We run small three-axis machining centres and want to machine five sides of a part in one clamping.
We need a tilting rotary table that bolts to the machine table and adds two driven axes.

1. Volume is 300 a year. Factory cost should stay under 7,000 dollars.
2. The faceplate turns without end. It tilts from at least 20 degrees back past level to 100 degrees forward.
3. Top speed is at least 30 rpm in rotation and 15 rpm in tilt. The machine has two free 200 V servo axes, for motors up to 1 kW at 3,000 rpm.
4. Work and fixture weigh up to 45 kg, with their centre of gravity up to 100 mm above the faceplate. The level faceplate takes 5,000 N of downward cutting force.
5. Some cuts are made while the faceplate turns. They need 70 N m, in regular two-shift use.
6. For heavy cuts at a fixed angle, rotation holds 190 N m and tilt 300 N m. Air is available at 0.5 MPa through Rc1/4.
7. If power or air fails, neither axis may run away under the work.
8. Play at the faceplate is at most 1.5 arc minutes in either axis, and can be reset after wear.
9. Our fixtures use six M8 screws on a 116 mm circle or three on a 96 mm circle, and a 40 mm locating bore. Bar up to 25 mm must pass through the middle.
10. The machine table has 14 mm T-slots to DIN 650, 50 mm apart. The unit must align with its tilt axis along or across them. The tilt axis lies 150 mm above the table, to suit our programs.
11. Size is at most 620 mm along the tilt axis, 420 mm front to back and 300 mm high. Mass is at most 110 kg, because the machine table also carries the work.
12. It works under flood coolant and chips, which must stay out of the drives.

# The design

**What the loads ask for**

The work weighs 441 N. With its centre of gravity 100 mm above a faceplate that I expect 85 mm above the tilt axis, it pulls 441 × 0.185 = 82 N m when the faceplate stands vertical. Level, the worst downward load is 5,000 + 441 = 5,441 N.

A cradle held at one end only would be narrower. Its bearing, 106 mm from the spindle, would then see 5,441 × 0.106 = 577 N m of overturning moment. I put a second bearing at the other end, 220 mm from the first. The load splits into about 2,820 N and 2,620 N, and the width still fits.

**Getting torque from small motors**

Direct-drive motors would have no play. But 70 N m is 29 times the 2.4 N m of a stock 750 W servomotor, such motors don't suit the cost aim, and their brakes would have to hold the full 82 N m of the work. I choose worm drives.

The speeds allow at most 3,000/30 = 100:1 in rotation and 200:1 in tilt. A single 180:1 worm stage at module 2 needs a wheel 360 mm across, taller than the whole unit may be. So each axis gets a 60-tooth wheel and a spur pair: 1.5:1 for rotation, 3:1 for tilt. The totals are 90:1 and 180:1.

With worm friction of 0.05 to 0.08, the rotary worm is 44 to 55 % efficient. The faceplate gets at least 2.4 × 90 × 0.44 = 95 N m, a little less after the spurs. Tilt gets at least 2.4 × 180 × 0.39 = 168 N m against the 82 N m of the work.

**Where the motors go**

The tilt axis is 150 mm up. A 150 mm motor, its brake included, on the back of an 89 mm cradle would reach 239 mm from it. Tilted 90 degrees forward, that stands 389 mm high, and 300 mm is allowed. I put the rotary motor on the tilt axis instead, with its flange in the hollow tail trunnion, where it stays within 52 mm. Its flange needs a 108 mm recess, which leads to the thin 120 × 150 tail bearing. The spur centre distance, 1.5 × (30 + 45)/2 = 56.25 mm, equals the offset of the rotary worm from the spindle, so the motor sits exactly on the axis.

A tilt motor beyond the left end would stretch the unit from about 550 to 700 mm. In line with its worm, with a 100 mm gearhead, it would make the depth about 480 mm. It therefore sits behind the housing, above the worm, joined by the spur pair.

**Holding still**

Holding 190 N m on the rotary wheel would put 190/0.045 = 4,200 N on its teeth, with the play still there. I clamp with air and thin spring steel discs, fixed by turns to the shaft and the housing. Six turning discs give 12 friction faces at a mean radius of 49.5 mm.

The rotary piston is a ring of 128 × 55 mm and pushes 5,250 N. I estimate that the return springs and the bending of the discs take 1,600 N of that. In oil, at friction 0.10, this leaves 12 × 0.10 × 3,650 × 0.0495 = 217 N m. The tilt piston is a full 128 mm disc and pushes 6,430 N. Less about 1,500 N, and dry at 0.12, it holds 350 N m. One turning disc would hold only a sixth of this. Spring pins fix the turning discs without play.

The clamps open when air fails, so the drives must hold the work. The worms' lead angles are 3.2 degrees in tilt and 3.8 in rotation. They lock while friction stays above 0.052 and 0.063, but vibration or a running start may bring it down to 0.05, where neither does. So both servomotors have spring-applied holding brakes of 2.4 N m, which close when power fails. The amplifiers release them only while the motors hold position. Without any friction, the work puts 82/180 = 0.46 N m on the tilt brake, and a cut of 190 N m puts 190/90 = 2.1 N m on the rotary one.

**Taking out the play**

Each worm has two leads, so its thread thins by 0.03 mm per mm of length. A shim pack behind its bearings shifts it: 0.1 mm more shim takes out 0.003 mm of play. I set 0.010 to 0.013 mm at the tightest place.

**Pieces and processes**

At 300 a year, patterns pay for the housing, cradle, tail support and front cover. These are sand cast in iron, with the bearing seats bored and ground. The base is flat C45 bar, ground on both faces. Spindle, tilt shaft and faceplate are 42CrMo4, quenched, tempered and ground. Worms and spur gears are case-hardened 16MnCr5, and the wheels phosphor bronze.

The wheels are hobbed with straight helical teeth, without a throat. This avoids a special hob for each worm and serves the cost aim, but each flank touches its worm in a point. That is the main weakness of this design.

The 116 mm fixture circle sets the faceplate at 130 mm, which leaves 3 mm outside the M8 holes. A 30 mm passage runs through the spindle.

Mass decides the covers. A cast hood with 6 mm walls adds about 6 kg over sheet steel. A steel cover wall and motor plate add 9 kg over aluminium. Together they would take the unit from 99 to 114 kg. So the motor covers are laser-cut, bent sheet, deburred before paint, and those two plates are aluminium.

Motors, crossed roller bearings for both main axes, worm bearings, seals, valves and the tilt home switch are bought. The rotary axis refers to its absolute encoder.

A 6 mm hardened pin in an arc at 82.5 mm radius limits the tilt. With the amplifier limited to 1.5 times rated torque, the drive can push with about 330 N m, and at the forward stop the work adds 77 N m. Together that is 4,900 N on the pin, or 175 MPa in shear.

**Order of assembly**

The spindle gets its bearing and wheel and goes into the cradle from above, followed by its ring and seal. The worm follows, with its shims. Then the faceplate is pressed onto two spring pins while the spindle's lower end stands on an anvil. I estimate 6 kN for this, 16 MPa on the end ring, and none of it passes through a bearing. The clamp closes the underside afterwards.

The tilt housing is built in the same way as far as its worm, and joined to the cradle by screws through the tilt shaft. The tilt clamp then covers their heads. Housing and tail support are aligned on the base, and dowelled. The rotary motor is already in the cradle by then; the tilt motor, air, cables and motor covers come last.

**Check against the brief**

1. Cost: not costed, which has to be done before release. Stock motors and bearings, worm drives, sheet covers and plain hobbed wheels serve it.
2. Travel: met, endless rotation and -30 to 110 degrees.
3. Speed: met, 33.3 and 16.7 rpm.
4. Work and 5,000 N: the tilt drive has the torque for 82 N m, but its wheel also has point contact, and 82/0.060 = 1,370 N on its teeth is near the 70/0.045 = 1,560 N that overloads the rotary wheel. The cure in item 5 has to cover it too. For the cutting force, the trunnion's 80 mm spigot alone would carry its 2,620 N at about 17 MPa. The cradle's bending has to be worked out, and its stiffness tested.
5. 70 N m while turning: the drive delivers it, but regular use is missed. I estimate flank pressures of 2.5 to 3 times what bronze lasts under. Throated wheels, hobbed with a copy of the worm, are the cure, and I want this settled before release. Their flank pressure, the shift they leave the two-lead worms and the cost of the hobs have to be worked out. The model has the plain wheels.
6. Holding: not shown. The calculated 217 and 350 N m fall short of 190 and 300 if friction is below 0.088 and 0.103, so it has to be tested before release. Air enters through Rc1/4 unions.
7. Power or air failure: met by calculation. Even if the worms don't lock, the brakes hold 2.4 N m, against 0.46 N m from the work in tilt and 2.1 N m from the heaviest cut in either axis, (300 + 82)/180 in tilt and 190/90 in rotation. If only the air fails, the motors hold.
8. Play: met at the tightest place only, not shown all round. The worst is rotation: 0.013/45 rad is 60 arc seconds, and the spurs add 12, so 1.2 arc minutes. That leaves only 0.004 mm for the wheel's run-out, less than hobbing usually holds, so finer wheels or a closer setting have to be worked out. From the nominal 1.5 mm pack, the shims can take up 0.045 mm, but the wheels may bed in by more than that, so the model needs a longer range. Resetting the rotary worm means removing the tilt clamp and then taking the cradle off the tilt shaft, and the trunnion, with its glued scale, off the cradle.
9. Fixtures: met, with a 30 mm passage. With the faceplate level, the solid base stops a bar 54 mm below the spindle. The buyer has to say whether longer bar may wait for a tilted faceplate.
10. Mounting: met, with the tilt axis 150 mm above the table and a mounting kit of two tenons, which aren't in the model yet. Keyways for them run both ways. With the tilt axis across the slots, four M12 bolts hold the base; along them, clamps grip its front and rear ledges, 10 and 12 mm wide.
11. Size and mass: met. The unit is about 550 × 400 × 265 mm and 99 kg, which leaves 44 mm behind the rotary motor's socket for the machine's cable plug. The tilt motor's case reaches further back, and a socket behind it would leave its plug about 1 mm. That socket is therefore on the right side of the case, behind the cradle.
12. Coolant: not shown. The tilt motor's case has vents underneath, so covers and seals are to be tested under flood coolant and chips.

Some weak spots lie outside the list. The worm flanks aren't ground, so indexing accuracy is unproved and must be measured. The wheel teeth rely on the 1.5 times torque limit; at twice rated torque I estimate up to 242 MPa against 200 allowed. The buyer has to confirm that the amplifiers can be set so. The needle bearings are held by their press fit alone.

design.py (build123d, millimetres) builds the pieces and their assembly, and ends with product, the parts list, where each made piece names the folder of its shop programs. Its other words: bodies: what moves as one, the first standing still; joins: how the copies of a body hold; joints: a tree, each at 0 in the pose drawn; holds_by: the pair that keeps a setting, or hand, or load; stops: copies that meet at the end of a range; couples: gears, screws, belts and cables; springs: their two ends; cables: drawn only; order: each copy with the way it comes from, and how far; show: about six seconds of the product at work; stands: false if it is held, hung or bolted down; mounted: what a wall, door or bench holds; bends: pressed aside as the other moves; carries: the load of its use; yearly: how many are made in a year; spec: the ratings, loads, sizes and flows of such a product; tolerances: datums, sizes and fits that matter, by piece. Part 1 of 3:

FILE: design.py
"""Two-axis CNC tilting rotary table: two servomotors, two worm drives, two air disc clamps."""
from math import acos, atan, cos, degrees, dist, pi, radians, sin, sqrt, tan

from build123d import *


# Fixed pieces have their origin on the floor under the spindle, tilting ones where the two axes cross.
# A turned piece is a list of corners (diameter, place along the axis[, chamfer or -radius]); a groove is (from, width, root).
# The worms and the rotary clamp run in oil, the spur gears in grease, the tilt clamp dry.
# The flat joints of the oil rooms are closed with liquid gasket, and the screws inside them are set in thread locker; neither is drawn
CENTRE_Z, POSE, TILT_RANGE = 150, 45, (-30, 110)
AXIS, ALONG_X = Pos(0, 0, CENTRE_Z), Rot(0, 90, 0)
CRADLE = AXIS * Rot(POSE, 0, 0)
LEFT, RIGHT, FRONT, REAR, UP, DOWN = (-1, 0, 0), (1, 0, 0), (0, -1, 0), (0, 1, 0), (0, 0, 1), (0, 0, -1)
THIN, THICK, EDGE = 1.52, 3.04, 0.5
TIGHT, SNUG, NIP = 0.01, 0.03, 0.03  # added to a shaft under a clamped bearing (k5); taken off a spigot; by which a retainer, faced to the measured ring, clamps it
RELIEF = 0.3  # left open at one of two seats, so that the other bears
SHEET_GAP, CLINCH_HOLE = 0.5, 8.7  # between a cover and its neighbour; for an M6 self-clinching nut
SPRING_PIN, RIM_PIN, PIN_L, PIN_DEPTH = 6, 4, 12, 6.5  # two in each screwed joint that carries torque or sets a mesh; the thin ones in the narrow rims of the clamps
CLEARANCE = {3: 3.4, 4: 4.5, 5: 5.5, 6: 6.6, 8: 9, 10: 11, 12: 13.5}
COUNTERBORE = {4: (7.5, 4.5), 5: (9.5, 5.5), 6: (10.5, 7), 8: (14, 8.5), 10: (17.5, 11), 12: (20, 13)}


def at(x, y, z, out):
    """The mouth of a hole, or the seat of a screw: its z points out of the work."""
    return Location(Plane((x, y, z), z_dir=out))


def round_about(place, r, angles):
    return [place * Rot(0, 0, a) * Pos(r, 0, 0) for a in angles]


def radial(x, angle, r):
    """On a radius of the tilt axis, so many degrees from the top toward the front."""
    return Rot(angle, 0, 0) * Pos(x, 0, r)


def raised(places, by):
    return [p * Pos(0, 0, by) for p in places]


# Base
BASE_X, BASE_Y, LEDGE_Z, PAD_Z = (-214, 170), 102, 20, 28
PAD_X, PAD_Y = (-203, 159), (-92, 90)
KEYWAY, KEYWAY_DEPTH = 14, 4  # for the 14 mm tenons of a DIN 650 T-slot table
TENON_SCREWS = [at(x, y, KEYWAY_DEPTH, DOWN) for x, y in ((-130, 0), (130, 0), (0, -70), (0, 70))]  # M6, for the two tenons of the mounting kit in either keyway
NOTCH_W, NOTCH_Y, NOTCH_Z, NOTCH_R = 50, -90, 23, 7
TABLE_BOLTS = [at(x, y, PAD_Z, UP) for x in (-50, 50) for y in (-73, 73)]  # M12

# Tilt housing and tilt axis
HOUSING_X, HOUSING_R, HOUSING_TOP = (-202, -91), 90, 235
ROOM_X, ROOM_D, SUMP_Y, SUMP_Z = (-182, -116), 138, 50, 38
TILT_BEARING, TILT_BEARING_X = (100, 150, 20), -116  # crossed roller bearing RB10020
CLAMP_BORE, FLANGE_X, COLLAR_D, TAIL_D, PILOT = 84, (-76, -71), 110, 70, (25, 5)
HOUSING_SCREWS = [at(x, y, PAD_Z, DOWN) for x in (-190, -103) for y in (-62, 62)]
DOWELS, DOWEL_SEAT, DOWEL_DEPTH = [at(-146, y, PAD_Z, DOWN) for y in (-75, 75)], 7.98, 13  # reamed with the base, once the housing is square to the keyway
RING_X, RING_D = -77, 174
RING_SCREWS = round_about(at(HOUSING_X[1], 0, 0, RIGHT), 81, range(0, 360, 45))
FLANGE_AT, CRADLE_GRIP = Pos(FLANGE_X[0], 0, 0) * Rot(0, -90, 0), 52
CRADLE_SCREWS, CRADLE_PINS = round_about(FLANGE_AT, 24, range(30, 390, 60)), round_about(FLANGE_AT, 42, (0, 90))
FILLER, FILLER_SEAT = at(-142, 0, CENTRE_Z + HOUSING_R - 2, UP), 21
EYE_HOLE = at(-142, 52, HOUSING_TOP, UP)  # M10, for a lifting eye
DRAIN, DRAIN_THREAD, SIDE_PLUG = at(HOUSING_X[1], -6, 37, RIGHT), 12, at(HOUSING_X[1], -81, 41, RIGHT)
LABEL_X, LABEL_ANGLES, LABEL_T, LABEL_HOLE = (-177, -109), (47.5, 65.5), 0.61, 2.3
LABEL_PINS = [radial(x, a, HOUSING_R) for x in (LABEL_X[0] + 3, LABEL_X[1] - 3) for a in (LABEL_ANGLES[0] + 2, LABEL_ANGLES[1] - 2)]

# Cradle and rotary axis
DECK_Z, BELLY_Z, KEEL_Z, CRADLE_R, FLANGE_R = 48, -28, -60, 89, 87
FRONT_Y, SKIRT_Y, STEP_X, STEP_Y, DECK_X, END_X, BELLY_R = -90, -79, 73, -77.5, 81, 94, 10
SPINDLE_BEARING, SPINDLE_BEARING_Z = (80, 120, 16), 28  # crossed roller bearing RB8016
WELL_D, WELL_Z = 102, -20
NOSE_D, NOSE_Z, STEP_Z, SPINDLE_D, SPINDLE_END = 105, 70, 16, 40, -68
FACE_D, FACE_Z, FACE_BORE = 130, (64, 85), 40
FACE_SCREWS, FACE_PINS = round_about(Pos(0, 0, NOSE_Z), 37.5, range(45, 360, 90)), round_about(Pos(0, 0, NOSE_Z), 41, (90, 270))
FIXTURE_HOLES = round_about(Pos(0, 0, FACE_Z[1]), 58, range(0, 360, 60)) + round_about(Pos(0, 0, FACE_Z[1]), 48, range(0, 360, 120))
RIM_D, RIM_FLAT, RIM_Z, RIM_R = 154, 70, 59, 70.5
RIM_SCREWS = round_about(Pos(), RIM_R, [q + a for q in range(0, 360, 90) for a in (25, 65)])
JACK_HOLES = round_about(Pos(0, 0, RIM_Z), RIM_R, (90, 270))
CRADLE_FILLER = at(-48, -77, DECK_Z, UP)
OIL_POCKETS = [((-54, 54), (-20, 26), -78), ((-24, 24), (-14, 14), -60)]  # x, z, floor y
POCKET_R = 7
COVER_R, COVER_X, COVER_SEAT = 105, (-71, 72), 7.5
COVER_SCREWS = [at(x, FRONT_Y, z, FRONT) for x in (-60, 0, 60) for z in (-36, 36)]
COVER_JACKS = [at(x, FRONT_Y, z, FRONT) for x, z in ((-46, 36), (46, -36))]
LUG_R, LUG_Z, LUG_GRIP, LUG_POCKET, LUG_POCKET_R = 106, 44, 14, ((75.5, 91), (-31, 31), -94), 3.5
LUG_SCREWS = [at(87, STEP_Y, z, FRONT) for z in (-39, 39)]
GEAR_FLOOR, GEAR_ROOM_R, PINION_ROOM_R, KEY_ROOM = 76, 36.5, 26, (26, 4)

# Tail trunnion and support
TRUNNION_X, REGISTER, MOTOR_X = 103, (80, 3), 112  # the air hole passes outside the register, through the sealed face
TAIL_BEARING, TAIL_BEARING_X, TAIL_JOURNAL, TAIL_SEAT = (120, 150, 16), 106, 120.03, 150  # 6824-2RS C3, pressed on; it floats in its H7 seat
TRUNNION_SCREWS = round_about(Pos(END_X, 0, 0) * ALONG_X, 69, (45, 90, 135, 180, 225, 315))
STOP_R, STOP_ANGLE, STOP_PIN, STOP_SLOT = 82.5, -22, 6, (7, 5.5)  # the pin runs in an arc in the trunnion
STOP_L, STOP_SEAT, STOP_VENT = 30, (STOP_PIN + 0.02, 24.5), 4
STOP_PLAY = degrees((STOP_SLOT[0] - STOP_PIN) / 2 / STOP_R)
STOP_ARC = (STOP_ANGLE - TILT_RANGE[1] + STOP_PLAY, STOP_ANGLE - TILT_RANGE[0] - STOP_PLAY)
SUPPORT_X, FOOT_X, FOOT_Z, SCOOP_R, SHIM_END = (104, 134), 79, (PAD_Z + THICK, 53), 110, 158
FOOT_BOLTS = [at(91, y, PAD_Z, UP) for y in (-77, 77)]  # the support is set in line on a test bar, and the shim ground to suit
FOOT_DOWELS = [at(sum(SUPPORT_X) / 2, y, FOOT_Z[0], DOWN) for y in (-45, 45)]  # then reamed with the base
STOP_HOLE, SWITCH_HOLE = (at(SUPPORT_X[1], STOP_R * cos(radians(a)), CENTRE_Z + STOP_R * sin(radians(a)), RIGHT) for a in (STOP_ANGLE, STOP_ARC[0]))
SPACERS = [at(SUPPORT_X[1], side * y, z, RIGHT) for y, z in ((76, 182), (58, 55)) for side in (-1, 1)]
SCALE_T, SCALE_R, SCALE_ANGLES = 0.91, CRADLE_R + 0.05, (-130, 59)
TICK_BALL, TICK_DEPTH, TICK_LENGTHS = 0.794, 0.18, (4, 6, 8)  # engraved with a ball cutter: degrees, fives and tens
TICK_R = SCALE_R + SCALE_T + TICK_BALL / 2 - TICK_DEPTH
TICKS = [(-a, TICK_LENGTHS[(a % 5 == 0) + (a % 10 == 0)]) for a in range(TILT_RANGE[0], TILT_RANGE[1] + 1)]

# Drives: tilt 3 x 60 = 180:1 with a lead angle of 3.2, rotary 1.5 x 60 = 90:1 with 3.8; vibration may unlock both, so the motors' brakes hold them when power fails
WHEEL_TEETH, BACKLASH, WORM_THINNING = 60, 0.06, (0.015, 0.045)  # off the flanks of short and of long lead; leaves 0.015 of play in the mesh
WORM_TAPER = 0.03  # two leads: the thread thins by so much with each mm toward the spur gear
WORM_SHIM, TILT_SHIM_D, ROTARY_SHIM_D = 1.5, 28, 21  # DIN 988 rings behind the bearing pair; a pack of 0.5 to 3 shifts the worm, which sets the play
TILT_MODULE, TILT_WORM_D, TILT_WORM_X, TILT_THREAD = 2, 36, -146, 16
ROTARY_MODULE, ROTARY_WORM_D, ROTARY_THREAD = 1.5, 22.5, 12
TILT_LEAD, ROTARY_LEAD = degrees(atan(TILT_MODULE / TILT_WORM_D)), degrees(atan(ROTARY_MODULE / ROTARY_WORM_D))
TILT_WORM_Z = CENTRE_Z - (TILT_MODULE * WHEEL_TEETH + TILT_WORM_D) / 2
ROTARY_WORM_Y = -(ROTARY_MODULE * WHEEL_TEETH + ROTARY_WORM_D) / 2
TILT_SPURS, ROTARY_SPURS = (1, 28, 84), (1.5, 30, 45)  # module, pinion, gear
TILT_PAIR, TILT_PAIR_AT, TILT_PASSAGE, TILT_SEAT = (20, 47, 28), -84, 42, 88  # two 7204 back to back
ROTARY_PAIR, ROTARY_PAIR_AT, ROTARY_PASSAGE, ROTARY_SEAT = (15, 32, 18), -54, 27, 71.5  # two 7002 back to back
NEEDLE, SEAT_D, SEAT_L, GEAR_W, KEY, CLIP_W = (17, 23, 12), 14, 16, 10, (5, 12), 1.35  # HK1712; DIN 6885 key; DIN 6799 groove
NEEDLE_SEAT, WORM_SEAL = NEEDLE[1] - 0.03, (*NEEDLE[:2], 3)  # N7, which holds a drawn cup without a shoulder; the seal keeps the oil from the spur gears
TILT_NUT, ROTARY_NUT = (TILT_PAIR[0], 32, 9), (ROTARY_PAIR[0], 25, 7)
PLUG_D, PLUG_END, PASSAGE_END = 36, -57, 40  # M36 x 1.5
MOTOR_SHAFT, MOTOR_PILOT, MOTOR_FLANGE, MOTOR_L = (16, 35), 70, 8, 150  # servomotor frame 80, with brake: pilot 70, four M6 on a 90 circle
MOTOR_SCREWS = round_about(Pos(), 45, range(45, 360, 90))
PINION_W, PINION_HUB = 11, (25, 12)
SET_SCREW = at(0, PINION_HUB[0] / 2, -PINION_W - PINION_HUB[1] / 2, REAR)
PLATE_X, PLATE_Y, PLATE_Z, PLATE_ROOM = (-210, -86), 128, (22.5, 234.5), (90, 20)
PLATE_SCREWS = [at(TILT_WORM_X + dx, HOUSING_R, z, REAR) for dx in (-44, 44) for z in (38, 215)]
PLATE_PINS = [at(TILT_WORM_X + dx, HOUSING_R, 175, REAR) for dx in (-42, 42)]
TILT_WORM = Pos(TILT_WORM_X, 0, TILT_WORM_Z) * Rot(-90, 0, 0) * Rot(0, 0, 90)
TILT_MOTOR = Pos(TILT_WORM_X, PLATE_Y, TILT_WORM_Z + TILT_SPURS[0] * sum(TILT_SPURS[1:]) / 2) * Rot(90, 0, 0)
TILT_WHEEL_AT = Pos(TILT_WORM_X, 0, 0) * ALONG_X
ROTARY_WORM = Pos(0, ROTARY_WORM_Y, 0) * ALONG_X * Rot(0, 0, 90)
ROTARY_MOTOR = Pos(MOTOR_X, 0, 0) * Rot(0, -90, 0) * Rot(0, 0, -90)
TILT_WHEEL_W, ROTARY_WHEEL_W, TILT_HUB = 22, 20, TILT_BEARING_X - TILT_WORM_X
TILT_WHEEL_SCREWS, TILT_WHEEL_PINS = (round_about(Pos(0, 0, TILT_HUB) * Rot(180, 0, 0), 43, angles) for angles in (range(0, 360, 60), (30, 210)))
ROTARY_WHEEL_SCREWS, ROTARY_WHEEL_PINS = (round_about(Pos(0, 0, STEP_Z) * Rot(180, 0, 0), 33.5, angles) for angles in (range(30, 390, 60), (0, 180)))
ROTARY_WHEEL_GRIP = 37
CAP_D, CAP_T, CAP_BOSS = 93, 5, (60, 12)
CAP_AT = Pos(TILT_WORM_X, -HOUSING_R, TILT_WORM_Z) * Rot(90, 0, 0)
CAP_SCREWS = round_about(Pos(), 38, (90, -20, 200))
LEAD_IN_L, LEAD_IN_ANGLE, LEAD_IN_R = 1.5, 20, 0.5  # in the housing's mouth, for the cap's O-ring (ISO 3601-2), with both edges rounded
LEAD_IN_W = LEAD_IN_L * tan(radians(LEAD_IN_ANGLE))

# Clamps: air at 0.5 MPa squeezes spring steel discs that are screwed and pinned by turns to shaft and housing; the shaft's end is faced to the housing.
# Less the springs and the bending of the discs, 12 faces hold 350 N m in tilt (dry, friction 0.12) and 216 N m in rotation (oil, 0.10)
DISC_T, SHIM_T, PISTON_GAP, DISCS = 0.3, 0.38, 0.2, 6
DISC_PITCH, DISC_GAP = DISC_T + SHIM_T, (SHIM_T - DISC_T) / 2
PACK_T, STROKE = round(DISCS * DISC_PITCH, 2), round(PISTON_GAP + 2 * DISC_GAP * DISCS, 2)
DISC_D, BAND_D, DISC_BORE, INNER_SHIM_D, OUTER_SHIM_BORE, SPOKE_W, LEAF_PLAY = 106, 92, 42, 66, 130, 10, 0.2
PISTON_D, CYLINDER_DEPTH, CYLINDER_L, HUB_D, CYLINDER_END, PISTON_RECESS, RING_GROOVE = 128, 20, 28, 55, 37, 7.5, 2.55
SPRING_D, SPRING_WIRE, SPRING_L, SPRING_FREE, SPRING_POCKET = 6, 1, 11, 14, 6.5
SPRINGS = round_about(Pos(), 58, [22.5 + a for a in range(0, 360, 45)])
DISC_SCREWS, INNER_PINS = (round_about(Pos(0, 0, -DISC_GAP) * Rot(180, 0, 0), 27, angles) for angles in ((60, 120, 240, 300), (0, 180)))
CYLINDER_SCREWS, OUTER_PINS = [p * Rot(180, 0, 0) for p in RIM_SCREWS], round_about(Rot(180, 0, 0), RIM_R, (90, 270))
ROTARY_CLAMP, TILT_CLAMP = Pos(0, 0, BELLY_Z), Pos(HOUSING_X[0], 0, 0) * ALONG_X
TILT_CYLINDER_AT = TILT_CLAMP * Pos(0, 0, -PACK_T)
PORT_DEPTH, PORT_THREAD, AIR_HOLE, FITTING_L = 16.5, 8, 10, 16
ROTARY_PORT = at(RIM_FLAT, 0, -PORT_DEPTH, RIGHT)
AIR_Z = BELLY_Z - PACK_T - PORT_DEPTH

# Drum, windows and sheet covers
DRUM_L = 44
TILT_CYLINDER_D = 2 * (HOUSING_R - THICK) - 0.8
DRUM_SCREWS = [radial(-217, a, HOUSING_R) for a in (0, 120, 240)]
DRUM_DRAIN = radial(-234, 150, HOUSING_R)
TILT_PORT = radial(TILT_CYLINDER_AT.position.X - PORT_DEPTH, -90, TILT_CYLINDER_D / 2)
TILT_CYLINDER_HOLES = [TILT_CYLINDER_AT.inverse() * p for p in [*raised(DRUM_SCREWS, TILT_CYLINDER_D / 2 - HOUSING_R), TILT_PORT]]
DRUM_AT = Pos(HOUSING_X[0] - SHEET_GAP - DRUM_L + THICK, 0, 0) * ALONG_X
DRUM_HOLES = [DRUM_AT.inverse() * p for p in [*DRUM_SCREWS, DRUM_DRAIN, TILT_PORT * Pos(0, 0, HOUSING_R - TILT_CYLINDER_D / 2)]]
DRUM_SINK, DRUM_VENTS = 6.8, (8, 12)
BEZEL_D, BEZEL_T, GLASS, SIGHT_D = 55, 6, (30, 3), 24
WINDOW_SCREWS = round_about(Pos(), 19, range(45, 360, 90))
HOUSING_WINDOW, COVER_WINDOW = Pos(-138, -86, CENTRE_Z) * Rot(90, 0, 0), Pos(0, -101, 0) * Rot(90, 0, 0)
HOOD_X, HOOD_R, HOOD_REAR, HOOD_Z = (174, 276), 112, 242, 4
HOOD_TOP, WALL_T, SIDE_X = CENTRE_Z + HOOD_R, 15.88, HOOD_X[1] - THICK
WALL_MID, WALL_HOLE, WALL_WINDOW = HOOD_X[0] + WALL_T / 2, 144, ((160, 220), (138, 162))
LOW_ROW, LIP_Z, REAR_LIP, FRONT_LIP_X = 14, 26, (219, 30), 191
WALL_SCREWS = ([at(WALL_MID, THIN - HOOD_R, z, FRONT) for z in (LOW_ROW, CENTRE_Z - 2)] + [AXIS * radial(WALL_MID, 45, HOOD_R - THIN)]
               + [at(WALL_MID, y, HOOD_TOP - THIN, UP) for y in (0, 78, 156, 232)])
TRAY_TOP, TRAY_EDGE = HOOD_TOP - THIN - SHEET_GAP, SIDE_X - 3 * THIN
TRAY_LIP_Y = (THIN - HOOD_R + 2.5 * THIN, HOOD_REAR - 2.5 * THIN)  # floor and back of the hood
TRAY_FRONT_SCREW = at(249, THIN - HOOD_R, LOW_ROW, FRONT)
TRAY_SIDE_SCREWS = [at(SIDE_X, y, z, RIGHT) for y, z in [*((-96 + 85 * k, LOW_ROW) for k in range(4)), (228, LOW_ROW), (228, 100)]]
TRAY_REAR_SCREWS = [at(WALL_MID, HOOD_REAR - THIN, z, REAR) for z in (50, 210)]
LID_INSET, LID_Z, LID_REAR, LID_LAP = 3, 33, 219, 22
LID_SCREWS = [at(HOOD_X[1], y, z, RIGHT) for y, z in [(-100, 43), (-100, 148), (209, 148), *((y, z) for y in (0, 104.5, 209) for z in (43, 248))]]
TAIL_COVER_X, TAIL_COVER_Z, TAIL_SCREW_X = (114.5, HOOD_X[0] - SHEET_GAP), 31.5, 122.5
TAIL_SCREWS = [AXIS * radial(TAIL_SCREW_X, a, HOUSING_R) for a in (-90, -45, 45, 90)] + [at(TAIL_SCREW_X, s * HOUSING_R, 43, (0, s, 0)) for s in (-1, 1)]
POINTER_X, POINTER_R, POINTER_HALF, POINTER_ROOT = (116, 129), HOUSING_R + THIN, 24, 8
POINTER_SCREWS = [radial(TAIL_SCREW_X, a, HOUSING_R) for a in (-18, 18)]
BOX_X, BOX_Y, BOX_Z = (134, HOOD_X[0] - SHEET_GAP), (140, HOOD_REAR), (130, HOOD_TOP)
BOX_CORNER = 2 * THIN + 0.3  # open corners between the four bends
BOX_SCREWS = [at(162, y, HOOD_TOP - THIN, UP) for y in (160, 230)]
BRACKET_X, BRACKET_Y, BRACKET_Z = 153, (150, 238), 220
BRACKET_SCREWS = [at(HOOD_X[0], y, 232, LEFT) for y in (175, 215)]
CASE_PLAY, CASE_Y, CASE_SCREW_Y = 0.3, (93, 286), 101
CASE_X, CASE_Z = (PLATE_X[0] - CASE_PLAY, PLATE_X[1] + CASE_PLAY), (PLATE_Z[0] - THIN - 2 * CASE_PLAY, PLATE_Z[1] + THIN)
CASE_TOP_SCREWS = [at(TILT_WORM_X + dx, CASE_SCREW_Y, PLATE_Z[1], UP) for dx in (-35, 35)]
CASE_SIDE_SCREWS = [at(x, CASE_SCREW_Y, z, out) for x, out in zip(PLATE_X, (LEFT, RIGHT)) for z in (55, 190)]

# Air and cables; fuses, overload trip, brake release and a torque limit of 1.5 x rated are in the machine's servo amplifiers
VALVE_T, VALVE_SCREWS = 18, [Pos(-8, y, 0) for y in (-9, 9)]
TILT_VALVE, ROTARY_VALVE = Pos(TILT_WORM_X, PLATE_Y, 194) * Rot(-90, 0, 0), Pos(HOOD_X[0], 190, 195) * Rot(0, -90, 0) * Rot(0, 0, 90)
SOCKET_D, UNION_D, CASE_UNION, AIR_PORT = 25, 16, (190, 60), (13.157, 1.337)  # Rc1/4

CASE_VENTS, VENT = [Pos(TILT_WORM_X + 12 * k, y, PLATE_Z[0]) for k in range(-3, 4) for y in (155, 215)], (4, 40)  # underneath, away from the coolant
SOCKETS = [at(CASE_X[1] + THIN, 252, 55, RIGHT) * Rot(0, 0, 90), at(232, HOOD_REAR, 60, REAR)]  # the tilt motor's is on the side, as its case takes up the depth
UNIONS, GLAND = [at(CASE_X[1] + THIN, *CASE_UNION, RIGHT), at(232, HOOD_REAR, 130, REAR)], at(CASE_X[0] - THIN, *CASE_UNION, LEFT)
EARTHS = [Pos(-116, PLATE_Y, 62) * Rot(-90, 0, 0) * Rot(0, 0, 180), Pos(HOOD_X[0] + WALL_T, 200, 60) * ALONG_X]

CABLE_CLIP, CLIP_EYE, TAB_T = Pos(HOOD_X[0] + WALL_T, 150, 55) * ALONG_X * Rot(0, 0, 180), (13, 0, 7), 0.8


# Sections of the turned pieces
def tip(module, teeth, helix=0):
    return round(module * (teeth / cos(radians(helix)) + 2), 2)


def worm_start(pair, pair_at):
    return pair_at - pair[0] / 2 - 1


def worm_section(module, pitch_d, half, pair, pair_at, seat, neck):
    d, start, shoulder, end = pair[0], worm_start(pair, pair_at), pair_at + pair[2] + WORM_SHIM, seat + SEAT_L + 3
    return [(0, start), (d, start, 0.8), (d, pair_at), (d + TIGHT, pair_at), (d + TIGHT, shoulder), (neck, shoulder),
            (neck, -half, -0.5), (pitch_d + 2 * module, -half), (pitch_d + 2 * module, half), (neck, half, -0.5), (neck, seat - 40 - (neck - NEEDLE[0]) / 2, 0), (NEEDLE[0] - 0.02, seat - 40),
            (NEEDLE[0] - 0.02, seat), (SEAT_D - 0.02, seat), (SEAT_D - 0.02, end), (0, end)]


def worm_grooves(pair, pair_at, seat):
    return [(pair_at - 0.5, 2, pair[0] - 1.6), (seat + SEAT_L, CLIP_W, 12)]


def gear_section(module, _, teeth):
    hub = SEAT_L - GEAR_W
    return [(SEAT_D, 0), (22, 0), (22, hub, -1), (tip(module, teeth), hub, 0.3), (tip(module, teeth), SEAT_L, 0.3), (SEAT_D, SEAT_L)]


def pinion_section(module, teeth, _):
    bore, (hub, length) = MOTOR_SHAFT[0], PINION_HUB
    return [(bore, -PINION_W - length), (hub, -PINION_W - length), (hub, -PINION_W), (tip(module, teeth), -PINION_W, 0.3), (tip(module, teeth), 0, 0.3), (bore, 0)]


def seal_ring_section(d, face, top, bearing, bearing_top, bore, seal):
    spigot = bearing[1] - 0.1
    return [(bore, bearing_top), (spigot, bearing_top), (spigot, face), (d, face), (d, top), (seal[1], top), (seal[1], top - seal[2]), (bore, top - seal[2])]


SHAFT_SEAL, CLAMP_SEAL, NOSE_SEAL, TAIL_SEAL = (COLLAR_D, 130, 12), (TAIL_D, 85, 8), (NOSE_D, 120, 7), (SPINDLE_D, HUB_D, 7)  # DIN 3760 seats
TILT_SHOULDER, SPINDLE_SHOULDER = TILT_BEARING_X + TILT_BEARING[2] - NIP, SPINDLE_BEARING_Z + SPINDLE_BEARING[2]
TAIL_SHOULDER, SPIGOT_X = TAIL_BEARING_X + TAIL_BEARING[2] + 0.5, END_X - REGISTER[1] + RELIEF
SHAFT_END, WHEEL_END, PISTON_STOP = HOUSING_X[0] - DISC_GAP, BELLY_Z - DISC_GAP, PISTON_GAP - CYLINDER_DEPTH
TILT_TIP, ROTARY_TIP = tip(TILT_MODULE, WHEEL_TEETH, TILT_LEAD), tip(ROTARY_MODULE, WHEEL_TEETH, ROTARY_LEAD)
HOUSING_BORE = [(CLAMP_SEAL[1], HOUSING_X[0]), (CLAMP_SEAL[1], TILT_WORM_X), (ROOM_D, TILT_WORM_X), (ROOM_D, TILT_BEARING_X), (TILT_BEARING[1], TILT_BEARING_X), (TILT_BEARING[1], HOUSING_X[1])]
CRADLE_BORE = [(CLAMP_BORE, BELLY_Z), (CLAMP_BORE, WELL_Z), (WELL_D, WELL_Z, -3), (WELL_D, SPINDLE_BEARING_Z), (SPINDLE_BEARING[1], SPINDLE_BEARING_Z), (SPINDLE_BEARING[1], DECK_Z)]
SUPPORT_BORE = [(TAIL_SEAT, SUPPORT_X[0]), (TAIL_SEAT, TAIL_SHOULDER), (140, TAIL_SHOULDER), (140, SUPPORT_X[1])]
TILT_SHAFT = [(0, SHAFT_END), (TAIL_D - SNUG, SHAFT_END), (TAIL_D - SNUG, TILT_BEARING_X), (TILT_BEARING[0] + TIGHT, TILT_BEARING_X), (TILT_BEARING[0] + TIGHT, TILT_SHOULDER),
              (COLLAR_D, TILT_SHOULDER), (COLLAR_D, FLANGE_X[0], 1), (PILOT[0] - SNUG, FLANGE_X[0]), (PILOT[0] - SNUG, FLANGE_X[0] + PILOT[1]), (0, FLANGE_X[0] + PILOT[1])]
TRUNNION_RING = seal_ring_section(RING_D, HOUSING_X[1], RING_X, TILT_BEARING, TILT_SHOULDER, 126, SHAFT_SEAL)
SPINDLE_RING = seal_ring_section(RIM_D, DECK_Z, RIM_Z, SPINDLE_BEARING, SPINDLE_SHOULDER - NIP, 108, NOSE_SEAL)
SPINDLE = [(30, SPINDLE_END), (SPINDLE_D, SPINDLE_END, 1), (SPINDLE_D, STEP_Z), (SPINDLE_BEARING[0] + TIGHT, STEP_Z), (SPINDLE_BEARING[0] + TIGHT, SPINDLE_SHOULDER), (92, SPINDLE_SHOULDER),
           (92, SPINDLE_SHOULDER + 2), (NOSE_D - SNUG, SPINDLE_SHOULDER + 2), (NOSE_D - SNUG, NOSE_Z, 1), (60, NOSE_Z), (60, NOSE_Z - 40), (30, NOSE_Z - 40)]
FACEPLATE = [(FACE_BORE, NOSE_Z), (NOSE_D, NOSE_Z), (NOSE_D, FACE_Z[0]), (FACE_D, FACE_Z[0]), (FACE_D, FACE_Z[1]), (FACE_BORE, FACE_Z[1])]
TRUNNION = [(MOTOR_PILOT, SPIGOT_X), (REGISTER[0] - SNUG, SPIGOT_X), (REGISTER[0] - SNUG, END_X), (2 * CRADLE_R, END_X), (2 * CRADLE_R, TRUNNION_X), (127, TRUNNION_X),
            (127, TAIL_BEARING_X), (TAIL_JOURNAL, TAIL_BEARING_X), (TAIL_JOURNAL, 124), (108, 124), (108, MOTOR_X), (MOTOR_PILOT, MOTOR_X)]
TILT_WHEEL = [(TAIL_D, -TILT_WHEEL_W / 2), (TILT_TIP, -TILT_WHEEL_W / 2, 0.3), (TILT_TIP, TILT_WHEEL_W / 2, 0.3), (112, TILT_WHEEL_W / 2), (112, TILT_HUB), (TAIL_D, TILT_HUB)]
ROTARY_WHEEL = [(DISC_BORE, WHEEL_END), (82, WHEEL_END), (82, -ROTARY_WHEEL_W / 2), (ROTARY_TIP, -ROTARY_WHEEL_W / 2, 0.3), (ROTARY_TIP, ROTARY_WHEEL_W / 2, 0.3), (85.5, ROTARY_WHEEL_W / 2),
                (85.5, SPINDLE_BEARING_Z), (SPINDLE_BEARING[0], SPINDLE_BEARING_Z), (SPINDLE_BEARING[0], STEP_Z - RELIEF), (DISC_BORE, STEP_Z - RELIEF)]
TILT_WORM_SIZES = (TILT_MODULE, TILT_WORM_D, TILT_THREAD, TILT_PAIR, TILT_PAIR_AT, TILT_SEAT, 28)
ROTARY_WORM_SIZES = (ROTARY_MODULE, ROTARY_WORM_D, ROTARY_THREAD, ROTARY_PAIR, ROTARY_PAIR_AT, ROTARY_SEAT, 18.5)
CAP_NOSE = -HOUSING_R - TILT_PAIR_AT
WORM_CAP = [(0, 7), (39, 7), (39, CAP_NOSE), (TILT_PAIR[1] - 0.05, CAP_NOSE), (TILT_PAIR[1] - 0.05, RELIEF), (CAP_D, RELIEF), (CAP_D, CAP_T, -1), (CAP_BOSS[0], CAP_T, -2),
            (CAP_BOSS[0], CAP_BOSS[1], -4), (0, CAP_BOSS[1])]
CAP_GROOVE = (-4, 2, TILT_PAIR[1] - 2.4)
BEARING_PLUG = [(0, FLANGE_X[0] + 1), (PLUG_D, FLANGE_X[0] + 1, 1), (PLUG_D, PLUG_END - 6, 1), (ROTARY_PAIR[1] - 0.2, PLUG_END - 6), (ROTARY_PAIR[1] - 0.2, ROTARY_PAIR_AT),
                (ROTARY_PASSAGE, ROTARY_PAIR_AT), (ROTARY_PASSAGE, ROTARY_PAIR_AT - 10), (0, ROTARY_PAIR_AT - 10)]
PLUG_PINS = round_about(at(0, 0, FLANGE_X[0] + 1, DOWN), 10, (0, 180))
PISTON_HEAD = [(62, PISTON_STOP), (62, -15), (PISTON_D - 0.1, -15, 1), (PISTON_D - 0.1, -1), (DISC_D, -1), (DISC_D, 0, 0.3), (BAND_D, 0), (BAND_D, -PISTON_RECESS)]
TILT_PISTON = [(0, PISTON_STOP), *PISTON_HEAD, (0, -PISTON_RECESS)]
ROTARY_PISTON = [(DISC_BORE, -29), (HUB_D - 0.1, -29), (HUB_D - 0.1, PISTON_STOP), *PISTON_HEAD, (DISC_BORE, -PISTON_RECESS)]
PISTON_GROOVE, HUB_GROOVE = (-13, 4, PISTON_D - 2 * RING_GROOVE), (-27, 4, HUB_D - 2 * RING_GROOVE)  # 3 mm cord, squeezed 15 %
TILT_CYLINDER = [(0, -CYLINDER_L), (TILT_CYLINDER_D, -CYLINDER_L, 1), (TILT_CYLINDER_D, 0), (PISTON_D, 0, 1), (PISTON_D, -CYLINDER_DEPTH), (0, -CYLINDER_DEPTH)]
ROTARY_CYLINDER = [(HUB_D, -CYLINDER_END), (70, -CYLINDER_END), (70, -CYLINDER_L), (RIM_D, -CYLINDER_L, 1), (RIM_D, 0),
                   (PISTON_D, 0, 1), (PISTON_D, -CYLINDER_DEPTH), (HUB_D, -CYLINDER_DEPTH, 1)]
BEZEL = [(GLASS[0] + 0.2, 0), (BEZEL_D, 0, 0.3), (BEZEL_D, BEZEL_T, -1.5), (26, BEZEL_T), (26, GLASS[1] + 1.2, 0), (GLASS[0] + 0.2, GLASS[1] + 1.2)]


def broken(section):
    """A section as (radius, place, radius of the arc that arrives there), with its edges chamfered or rounded."""
    corners, points = [(c[0] / 2, c[1]) for c in section], []
    for k, (r, z) in enumerate(corners):
        a, b, size = corners[k - 1], corners[(k + 1) % len(corners)], (*section[k], EDGE)[2]
        outside = (r - a[0]) * (b[1] - z) - (z - a[1]) * (b[0] - r) > 0
        if r and (size < 0 or size and outside) and min(dist(a, (r, z)), dist(b, (r, z))) > abs(size):
            for p, arc in ((a, 0), (b, min(size, 0) * (1 if outside else -1))):
                share = abs(size) / dist(p, (r, z))
                points.append((r + (p[0] - r) * share, z + (p[1] - z) * share, arc))
        else:
            points.append((r, z, 0))
    return points


def turned(section, grooves=(), along=Pos()):
    points = broken(section)
    with BuildPart() as part:
        with BuildSketch(Plane.XZ):
            with BuildLine():
                for a, b in zip(points[-1:] + points, points):
                    RadiusArc(a[:2], b[:2], b[2]) if b[2] else Line(a[:2], b[:2])
            make_face()
            for start, width, root in grooves:
                with Locations((root / 2, start)):
                    Rectangle(5, width, align=Align.MIN, mode=Mode.SUBTRACT)
        revolve(axis=Axis.Z)
    return along * part.part


def bore(steps, along=Pos()):
    return turned([(0, steps[0][1]), *((*c, 0)[:3] for c in steps), (0, steps[-1][1])], along=along)


def cylinders(places, d, depth):
    return [p * Solid.make_cylinder(d / 2, depth, Plane((0, 0, -depth))) for p in places]


def clearance(places, size, grip, beyond=0):
    """Screw holes through a piece that lies on the places; with beyond, counterbored so much further."""
    holes = cylinders(raised(places, grip + 1), CLEARANCE[size], grip + 2)
    return holes + (cylinders(raised(places, grip + beyond), COUNTERBORE[size][0], beyond) if beyond else [])


def pin_holes(places, frame=Pos(), d=SPRING_PIN):
    """To both sides of the joint's face."""
    return cylinders([frame * p for p in raised(places, PIN_DEPTH)], d, 2 * PIN_DEPTH)


def sunk(size, thickness):
    """What is left under a sunk head."""
    return thickness - COUNTERBORE[size][1]


def panel(u, v, radius=0):
    with BuildSketch() as sketch:
        with Locations((sum(u) / 2, sum(v) / 2)):
            Rectangle(u[1] - u[0], v[1] - v[0])
        if radius:
            fillet(sketch.vertices(), radius)
    return sketch.sketch


def arch(r, bottom):
    with BuildSketch() as sketch:
        with Locations((0, CENTRE_Z)):
            Circle(r)
        add(panel((-r, r), (bottom, CENTRE_Z)))
    return sketch.sketch


def hood_outline(inset, bottom, rear):
    with BuildSketch() as sketch:
        add(panel((inset - HOOD_R, rear), (bottom, HOOD_TOP - inset)))
        fillet(sketch.vertices().group_by(Axis.X)[0].sort_by(Axis.Y)[-1], HOOD_R - inset)
    return sketch.sketch


def folded(u, v, t, keep_u, keep_v):
    """The section of a bent sheet: what is kept of a rounded box u x v, with an inside radius of t."""
    with BuildSketch() as sketch:
        add(panel(u, v, 2 * t))
        add(panel((u[0] + t, u[1] - t), (v[0] + t, v[1] - t), t), mode=Mode.SUBTRACT)
        add(panel(keep_u, keep_v), mode=Mode.INTERSECT)
    return sketch.sketch


def rolled(r, t, angles, x):
    """A strip that is rolled about the tilt axis."""
    with BuildPart() as part:
        with BuildSketch(Plane.XZ):
            add(panel(x, (r, r + t)))
        revolve(axis=Axis.X, revolution_arc=angles[1] - angles[0])
    return Rot(angles[0], 0, 0) * part.part


def toothed(section, module, teeth, start, width, helix=0):
    """A turned blank with hobbed teeth: 20 degree involute, a tooth on +x at z = 0."""
    pitch = module * teeth / 2 / cos(radians(helix))
    base, root, top, step = pitch * cos(radians(20)), pitch - 1.25 * module, pitch + module, 2 * pi / teeth
    involute = lambda r: tan(a := acos(min(base / r, 1))) - a
    half = lambda r: (pi / 2 - BACKLASH / module) / teeth + involute(pitch) - involute(r)
    spot = lambda r, a: (r * cos(a), r * sin(a))
    radii, edges = [top - 1.95 * module * k / 4 for k in range(4, -1, -1)], []
    foot, twist = half(radii[0]) + 0.15 * module / root, degrees(tan(radians(helix)) / pitch)
    for a in (k * step for k in range(teeth)):
        rise, fall = ([spot(root, a + s * foot), *(spot(r, a + s * half(r)) for r in radii)] for s in (-1, 1))
        edges += [Edge.make_spline(rise), Edge.make_line(rise[-1], fall[-1]), Edge.make_spline(fall[::-1]), Edge.make_line(fall[0], spot(root, a + step - foot))]
    ring = Pos(0, 0, start) * Rot(0, 0, twist * start) * Face(Wire(edges))
    with BuildPart() as part:
        add(Solid.extrude_linear_with_rotation(ring, (0, 0, 0), (0, 0, width), twist * width) if helix else Solid.extrude(ring, (0, 0, width)))
        add(cylinders([Pos(0, 0, start + width)], 2 * root - 0.3, width), mode=Mode.SUBTRACT)
        add(turned([(2 * root - 0.2, c[1], 0) if c[0] > 2 * root else c for c in section]))
    return part.part


def make_base():
    with BuildPart() as part:
        extrude(panel(BASE_X, (-BASE_Y, BASE_Y)), LEDGE_Z)
        extrude(panel(PAD_X, PAD_Y), PAD_Z)
        with BuildSketch(Plane.XY.offset(NOTCH_Z)):
            add(panel((TILT_WORM_X - NOTCH_W / 2, TILT_WORM_X + NOTCH_W / 2), (-BASE_Y - NOTCH_R, NOTCH_Y), NOTCH_R))
        extrude(amount=PAD_Z, mode=Mode.SUBTRACT)
        with BuildSketch():
            add(panel(BASE_X, (-KEYWAY / 2, KEYWAY / 2)))
            Rectangle(KEYWAY, 2 * BASE_Y)
        extrude(amount=KEYWAY_DEPTH, mode=Mode.SUBTRACT)
        add(cylinders(TABLE_BOLTS, CLEARANCE[12], PAD_Z) + cylinders(TABLE_BOLTS, *COUNTERBORE[12]), mode=Mode.SUBTRACT)
        add(clearance(HOUSING_SCREWS, 10, sunk(10, PAD_Z), PAD_Z), mode=Mode.SUBTRACT)
        add(cylinders(raised(DOWELS + FOOT_DOWELS, FOOT_Z[0]), DOWEL_SEAT, FOOT_Z[0]) + cylinders(FOOT_BOLTS, 12, PAD_Z) + cylinders(TENON_SCREWS, 6, 14), mode=Mode.SUBTRACT)
    return part.part


def housing_room():
    with BuildPart() as part:
        with BuildSketch(Plane.YZ.offset(ROOM_X[0])):
            with Locations((0, CENTRE_Z)):
                Circle(ROOM_D / 2)
            add(panel((-SUMP_Y, SUMP_Y), (SUMP_Z, CENTRE_Z), 10))
        extrude(amount=ROOM_X[1] - ROOM_X[0] - 6)
        fillet(part.edges().filter_by(Plane.YZ), 3)
    return part.part


def window_seat(place):
    return cylinders([place * Pos(0, 0, 6)], BEZEL_D + 1, 6) + cylinders([place], SIGHT_D, 22) + cylinders([place * p for p in WINDOW_SCREWS], 4, 9)

def make_tilt_housing():
    with BuildPart() as part:
        with BuildSketch(Plane.YZ.offset(HOUSING_X[0])):
            add(arch(HOUSING_R, PAD_Z))
            add(panel((0, HOUSING_R), (PAD_Z, HOUSING_TOP)))
        extrude(amount=HOUSING_X[1] - HOUSING_X[0])
        add([housing_room(), bore(HOUSING_BORE, AXIS * ALONG_X)], mode=Mode.SUBTRACT)
        for d, depth in ((TILT_PAIR[1], HOUSING_R + TILT_PAIR_AT + TILT_PAIR[2]), (TILT_PASSAGE, HOUSING_R), (NEEDLE_SEAT, 2 * HOUSING_R)):
            add(cylinders([CAP_AT], d, depth), mode=Mode.SUBTRACT)
        front = part.faces().filter_by(Plane.XZ).sort_by(Axis.Y)[0]
        chamfer(front.inner_wires().edges(), LEAD_IN_W, LEAD_IN_L, reference=front)
        fillet(part.faces().filter_by(GeomType.CONE).edges().filter_by(GeomType.CIRCLE), LEAD_IN_R)
        add(window_seat(HOUSING_WINDOW) + cylinders([CAP_AT * p for p in CAP_SCREWS], 5, 15), mode=Mode.SUBTRACT)
        add(cylinders([AXIS * p for p in RING_SCREWS + [TILT_CLAMP * p for p in CYLINDER_SCREWS]], 5, 11) + pin_holes(OUTER_PINS, AXIS * TILT_CLAMP, RIM_PIN), mode=Mode.SUBTRACT)
        add(cylinders(HOUSING_SCREWS + [EYE_HOLE], 10, 19) + cylinders(DOWELS, DOWEL_SEAT, DOWEL_DEPTH) + cylinders(PLATE_SCREWS, 8, 17) + pin_holes(PLATE_PINS), mode=Mode.SUBTRACT)
        add(cylinders(raised([FILLER], 2), FILLER_SEAT, 2) + cylinders([FILLER], 14, 25), mode=Mode.SUBTRACT)
        add(cylinders([DRAIN], 10, DRAIN_THREAD) + [DRAIN * turned([(0, -44.7), (9, -42, 0), (9, 0, 0), (0, 0)])], mode=Mode.SUBTRACT)
        add(cylinders([SIDE_PLUG], 8, 13) + cylinders([AXIS * p for p in LABEL_PINS], 2, 6), mode=Mode.SUBTRACT)
    return part.part

def make_cradle():
    with BuildPart() as part:
        with BuildSketch(Plane.YZ.offset(FLANGE_X[1])):
            Circle(CRADLE_R)
            add(panel((FRONT_Y, 0), (-DECK_Z, DECK_Z)))
            add(panel((FRONT_Y, CRADLE_R), (-DECK_Z, DECK_Z)), mode=Mode.INTERSECT)
        extrude(amount=STEP_X - FLANGE_X[1])
        for (x0, x1), r, front, top in ((FLANGE_X, FLANGE_R, -FLANGE_R, FLANGE_R), ((STEP_X, DECK_X), CRADLE_R, STEP_Y, DECK_Z), ((DECK_X, END_X), CRADLE_R, STEP_Y, CRADLE_R)):
            with BuildSketch(Plane.YZ.offset(x0)):
                Circle(r)
                add(panel((front - 1e-9, r + 1), (KEEL_Z, top + (top == r))), mode=Mode.INTERSECT)
            extrude(amount=x1 - x0)
        with BuildSketch(Plane.XY.offset(BELLY_Z)):
            add(panel((FLANGE_X[1], -FLANGE_X[1]), (SKIRT_Y, 2 * CRADLE_R), BELLY_R))
        extrude(amount=KEEL_Z, mode=Mode.SUBTRACT)
        add(bore(CRADLE_BORE), mode=Mode.SUBTRACT)
        with BuildSketch(Plane.YZ.offset(GEAR_FLOOR)):
            Circle(PINION_ROOM_R)
            with Locations((ROTARY_WORM_Y, 0)):
                Circle(GEAR_ROOM_R)
        extrude(amount=END_X - GEAR_FLOOR, mode=Mode.SUBTRACT)
        add(cylinders([at(END_X, 0, 0, RIGHT)], *REGISTER) + cylinders([at(FLANGE_X[0], 0, 0, LEFT)], PILOT[0], PILOT[1] + 1), mode=Mode.SUBTRACT)
        for d, end in ((PLUG_D, PLUG_END), (ROTARY_PAIR[1], ROTARY_PAIR_AT + ROTARY_PAIR[2]), (ROTARY_PASSAGE, PASSAGE_END), (NEEDLE_SEAT, END_X)):
            add(cylinders([at(FLANGE_X[0], ROTARY_WORM_Y, 0, LEFT)], d, end - FLANGE_X[0]), mode=Mode.SUBTRACT)
        for x, z, floor in OIL_POCKETS:
            with BuildSketch(Plane.XZ.offset(-floor)):
                add(panel(x, z, POCKET_R))
            extrude(amount=floor - FRONT_Y, mode=Mode.SUBTRACT)
        add(cylinders(raised(RIM_SCREWS, DECK_Z), 5, 14) + cylinders([ROTARY_CLAMP * p for p in CYLINDER_SCREWS] + COVER_SCREWS, 5, 12), mode=Mode.SUBTRACT)
        add(cylinders(CRADLE_SCREWS, 8, 17.5) + cylinders(TRUNNION_SCREWS, 5, 10) + cylinders(LUG_SCREWS, 4, 9), mode=Mode.SUBTRACT)
        add(cylinders([at(GEAR_FLOOR, ROTARY_WORM_Y, 0, RIGHT)], *KEY_ROOM) + pin_holes(CRADLE_PINS) + pin_holes(OUTER_PINS, ROTARY_CLAMP, RIM_PIN), mode=Mode.SUBTRACT)
        add(cylinders([CRADLE_FILLER], 12, 26) + cylinders([at(END_X, 0, AIR_Z, RIGHT)], AIR_HOLE, 25), mode=Mode.SUBTRACT)
    return part.part


def make_front_cover():
    with BuildPart() as part:
        with BuildSketch(Plane.YZ.offset(COVER_X[0])):
            Circle(COVER_R)
            add(panel((-COVER_R - 1, FRONT_Y), (-DECK_Z, DECK_Z)), mode=Mode.INTERSECT)
        extrude(amount=COVER_X[1] - COVER_X[0])
        add(window_seat(COVER_WINDOW), mode=Mode.SUBTRACT)
        add(clearance(COVER_SCREWS, 5, COVER_SEAT) + cylinders(raised(COVER_SCREWS, 15), 10.5, 15 - COVER_SEAT) + cylinders(raised(COVER_JACKS, 15), 5, 15), mode=Mode.SUBTRACT)
    return part.part


def make_gear_cover():
    with BuildPart() as part:
        with BuildSketch(Plane.YZ.offset(STEP_X + 0.2)):
            Circle(LUG_R)
            add(panel((-LUG_R - 1, STEP_Y), (-LUG_Z, LUG_Z)), mode=Mode.INTERSECT)
        extrude(amount=TRUNNION_X - STEP_X - 0.2)
        with BuildSketch(Plane.XZ.offset(-STEP_Y)):
            add(panel(*LUG_POCKET[:2], LUG_POCKET_R))
        extrude(amount=STEP_Y - LUG_POCKET[2], mode=Mode.SUBTRACT)
        add(clearance(LUG_SCREWS, 4, LUG_GRIP, 15), mode=Mode.SUBTRACT)
    return part.part


def make_tail_support():
    with BuildPart() as part:
        with BuildSketch(Plane.YZ.offset(SUPPORT_X[0])):
            add(arch(HOUSING_R, FOOT_Z[0]))
        extrude(amount=SUPPORT_X[1] - SUPPORT_X[0])
        with BuildSketch(Plane.YZ.offset(FOOT_X)):
            add(panel((-HOUSING_R, HOUSING_R), FOOT_Z))
            with Locations((0, CENTRE_Z)):
                Circle(SCOOP_R, mode=Mode.SUBTRACT)
        extrude(amount=SUPPORT_X[0] - FOOT_X)
        add([bore(SUPPORT_BORE, AXIS * ALONG_X), *clearance(FOOT_BOLTS, 12, FOOT_Z[1] - PAD_Z)], mode=Mode.SUBTRACT)
        add(cylinders(raised([STOP_HOLE], STOP_SEAT[1] - SUPPORT_X[1] + SUPPORT_X[0]), *STOP_SEAT) + cylinders([STOP_HOLE], STOP_VENT, 30), mode=Mode.SUBTRACT)
        add(cylinders([SWITCH_HOLE], 8, 30) + cylinders(SPACERS[:2], 6, 30) + cylinders(SPACERS[2:], 6, 14), mode=Mode.SUBTRACT)
        add(cylinders(TAIL_SCREWS + [AXIS * p for p in POINTER_SCREWS], 6, 12) + cylinders(FOOT_DOWELS, DOWEL_SEAT, DOWEL_DEPTH), mode=Mode.SUBTRACT)
    return part.part


def make_tail_shim():
    with BuildPart() as part:
        with BuildSketch(Plane.XY.offset(PAD_Z)):
            add(panel((FOOT_X, SHIM_END), (PAD_Y[0] + 1, PAD_Y[1])))
        extrude(amount=THICK)
        add(clearance(FOOT_BOLTS, 12, THICK) + clearance(FOOT_DOWELS, 8, THICK), mode=Mode.SUBTRACT)
    return part.part


def make_trunnion():
    with BuildPart() as part:
        add(turned(TRUNNION, along=ALONG_X))
        split(bisect_by=Plane.XZ.offset(-STEP_Y), keep=Keep.BOTTOM)
        with BuildSketch(Plane.YZ.offset(TRUNNION_X)):
            SlotArc(Edge.make_circle(STOP_R, start_angle=STOP_ARC[0], end_angle=STOP_ARC[1]), STOP_SLOT[0])
        extrude(amount=-STOP_SLOT[1], mode=Mode.SUBTRACT)
        add(clearance(TRUNNION_SCREWS, 5, sunk(5, TRUNNION_X - END_X), 6), mode=Mode.SUBTRACT)
        add(cylinders([ROTARY_MOTOR * p * Rot(180, 0, 0) for p in MOTOR_SCREWS], 6, 25) + cylinders([at(MOTOR_X, 0, AIR_Z, RIGHT)], AIR_HOLE, 25), mode=Mode.SUBTRACT)
    return part.part


def make_tilt_shaft():
    with BuildPart() as part:
        add(turned(TILT_SHAFT, along=ALONG_X))
        add(clearance(CRADLE_SCREWS, 8, CRADLE_GRIP, 80), mode=Mode.SUBTRACT)
        add(cylinders([TILT_WHEEL_AT * p for p in TILT_WHEEL_SCREWS], 6, 14) + cylinders([TILT_CLAMP * p for p in DISC_SCREWS], 6, 16), mode=Mode.SUBTRACT)
        add(pin_holes(CRADLE_PINS) + pin_holes(TILT_WHEEL_PINS, TILT_WHEEL_AT) + pin_holes(INNER_PINS, TILT_CLAMP), mode=Mode.SUBTRACT)
    return part.part


def make_trunnion_ring():
    with BuildPart() as part:
        add(turned(TRUNNION_RING, along=ALONG_X))
        add(clearance(RING_SCREWS, 5, sunk(5, RING_X - HOUSING_X[1]), 6), mode=Mode.SUBTRACT)
    return part.part


def make_spindle():
    with BuildPart() as part:
        add(turned(SPINDLE))
        add(cylinders(FACE_SCREWS, 8, 18) + cylinders(ROTARY_WHEEL_SCREWS, 6, 12) + pin_holes(FACE_PINS + ROTARY_WHEEL_PINS), mode=Mode.SUBTRACT)
    return part.part


def make_spindle_ring():
    with BuildPart() as part:
        add(turned(SPINDLE_RING))
        Box(2 * RIM_FLAT, 2 * RIM_D, 2 * RIM_D, mode=Mode.INTERSECT)
        add(clearance(raised(RIM_SCREWS, DECK_Z), 5, sunk(5, RIM_Z - DECK_Z), 6) + cylinders(JACK_HOLES, 5, RIM_Z - DECK_Z), mode=Mode.SUBTRACT)
    return part.part


def make_faceplate():
    with BuildPart() as part:
        add(turned(FACEPLATE))
        add(clearance(FACE_SCREWS, 8, sunk(8, FACE_Z[1] - NOSE_Z), 9) + cylinders(FIXTURE_HOLES, 8, FACE_Z[1] - FACE_Z[0]) + pin_holes(FACE_PINS), mode=Mode.SUBTRACT)
    return part.part


def make_tilt_wheel():
    with BuildPart() as part:
        add(toothed(TILT_WHEEL, TILT_MODULE, WHEEL_TEETH, -TILT_WHEEL_W / 2, TILT_WHEEL_W, TILT_LEAD))  # helical teeth without a throat
        add(clearance(TILT_WHEEL_SCREWS, 6, TILT_HUB + TILT_WHEEL_W / 2) + pin_holes(TILT_WHEEL_PINS), mode=Mode.SUBTRACT)
    return part.part


def make_rotary_wheel():
    with BuildPart() as part:
        add(toothed(ROTARY_WHEEL, ROTARY_MODULE, WHEEL_TEETH, -ROTARY_WHEEL_W / 2, ROTARY_WHEEL_W, ROTARY_LEAD))  # helical teeth without a throat
        add(clearance(ROTARY_WHEEL_SCREWS, 6, ROTARY_WHEEL_GRIP, 8) + cylinders([ROTARY_CLAMP * p for p in DISC_SCREWS], 6, 16.5), mode=Mode.SUBTRACT)
        add(pin_holes(raised(ROTARY_WHEEL_PINS, RELIEF)) + pin_holes(INNER_PINS, ROTARY_CLAMP), mode=Mode.SUBTRACT)
    return part.part


def worm_flanks(module, pitch_d):
    """Lead, angle and place of the foot, for each side of the groove; the angle gives the flank the base pitch of the wheel."""
    flanks = []
    for side, thinning in zip((-1, 1), WORM_THINNING):
        stretch = 1 + side * WORM_TAPER / 2
        angle = round(degrees(atan(sqrt((stretch / cos(radians(20))) ** 2 - (stretch * module / pitch_d) ** 2 - 1))), 1)
        flanks.append((pi * module * stretch, angle, side * (pi * module / 4 + thinning - 1.25 * module * tan(radians(angle)))))
    return flanks

def worm(module, pitch_d, half, pair, pair_at, seat, neck):
    lead, root, depth = pi * module, pitch_d / 2 - 1.25 * module, 2.4 * module

    def groove(turn):
        (low, gentle), (high, steep) = ((foot + turn * pitch, tan(radians(angle))) for pitch, angle, foot in worm_flanks(module, pitch_d))
        with BuildSketch(Plane.XZ) as sketch:
            Polygon((root, low), (root + depth, low - depth * gentle), (root + depth, high + depth * steep), (root, high), align=None)
        return sketch.sketch.face()

    with BuildPart() as part:
        add(turned(worm_section(module, pitch_d, half, pair, pair_at, seat, neck), worm_grooves(pair, pair_at, seat), Rot(0, 0, 100)))
        for k in range(-int(half / lead) - 1, int(half / lead) + 1):
            sweep([groove(k), groove(k + 1)], Pos(0, 0, k * lead) * Edge.make_helix(lead, lead, pitch_d / 2), multisection=True, is_frenet=True, mode=Mode.SUBTRACT)
        with BuildSketch(Plane.YZ.offset(SEAT_D / 2 - 3)):
            with Locations((0, seat + SEAT_L / 2)):
                SlotOverall(KEY[1], KEY[0], rotation=90)
        extrude(amount=KEY[0], mode=Mode.SUBTRACT)
    return part.part


def make_tilt_worm():
    return worm(*TILT_WORM_SIZES)


def make_rotary_worm():
    return worm(*ROTARY_WORM_SIZES)


def keyway_reach(bore_d):
    return bore_d / 2 + 2.3  # DIN 6885, 5 x 5
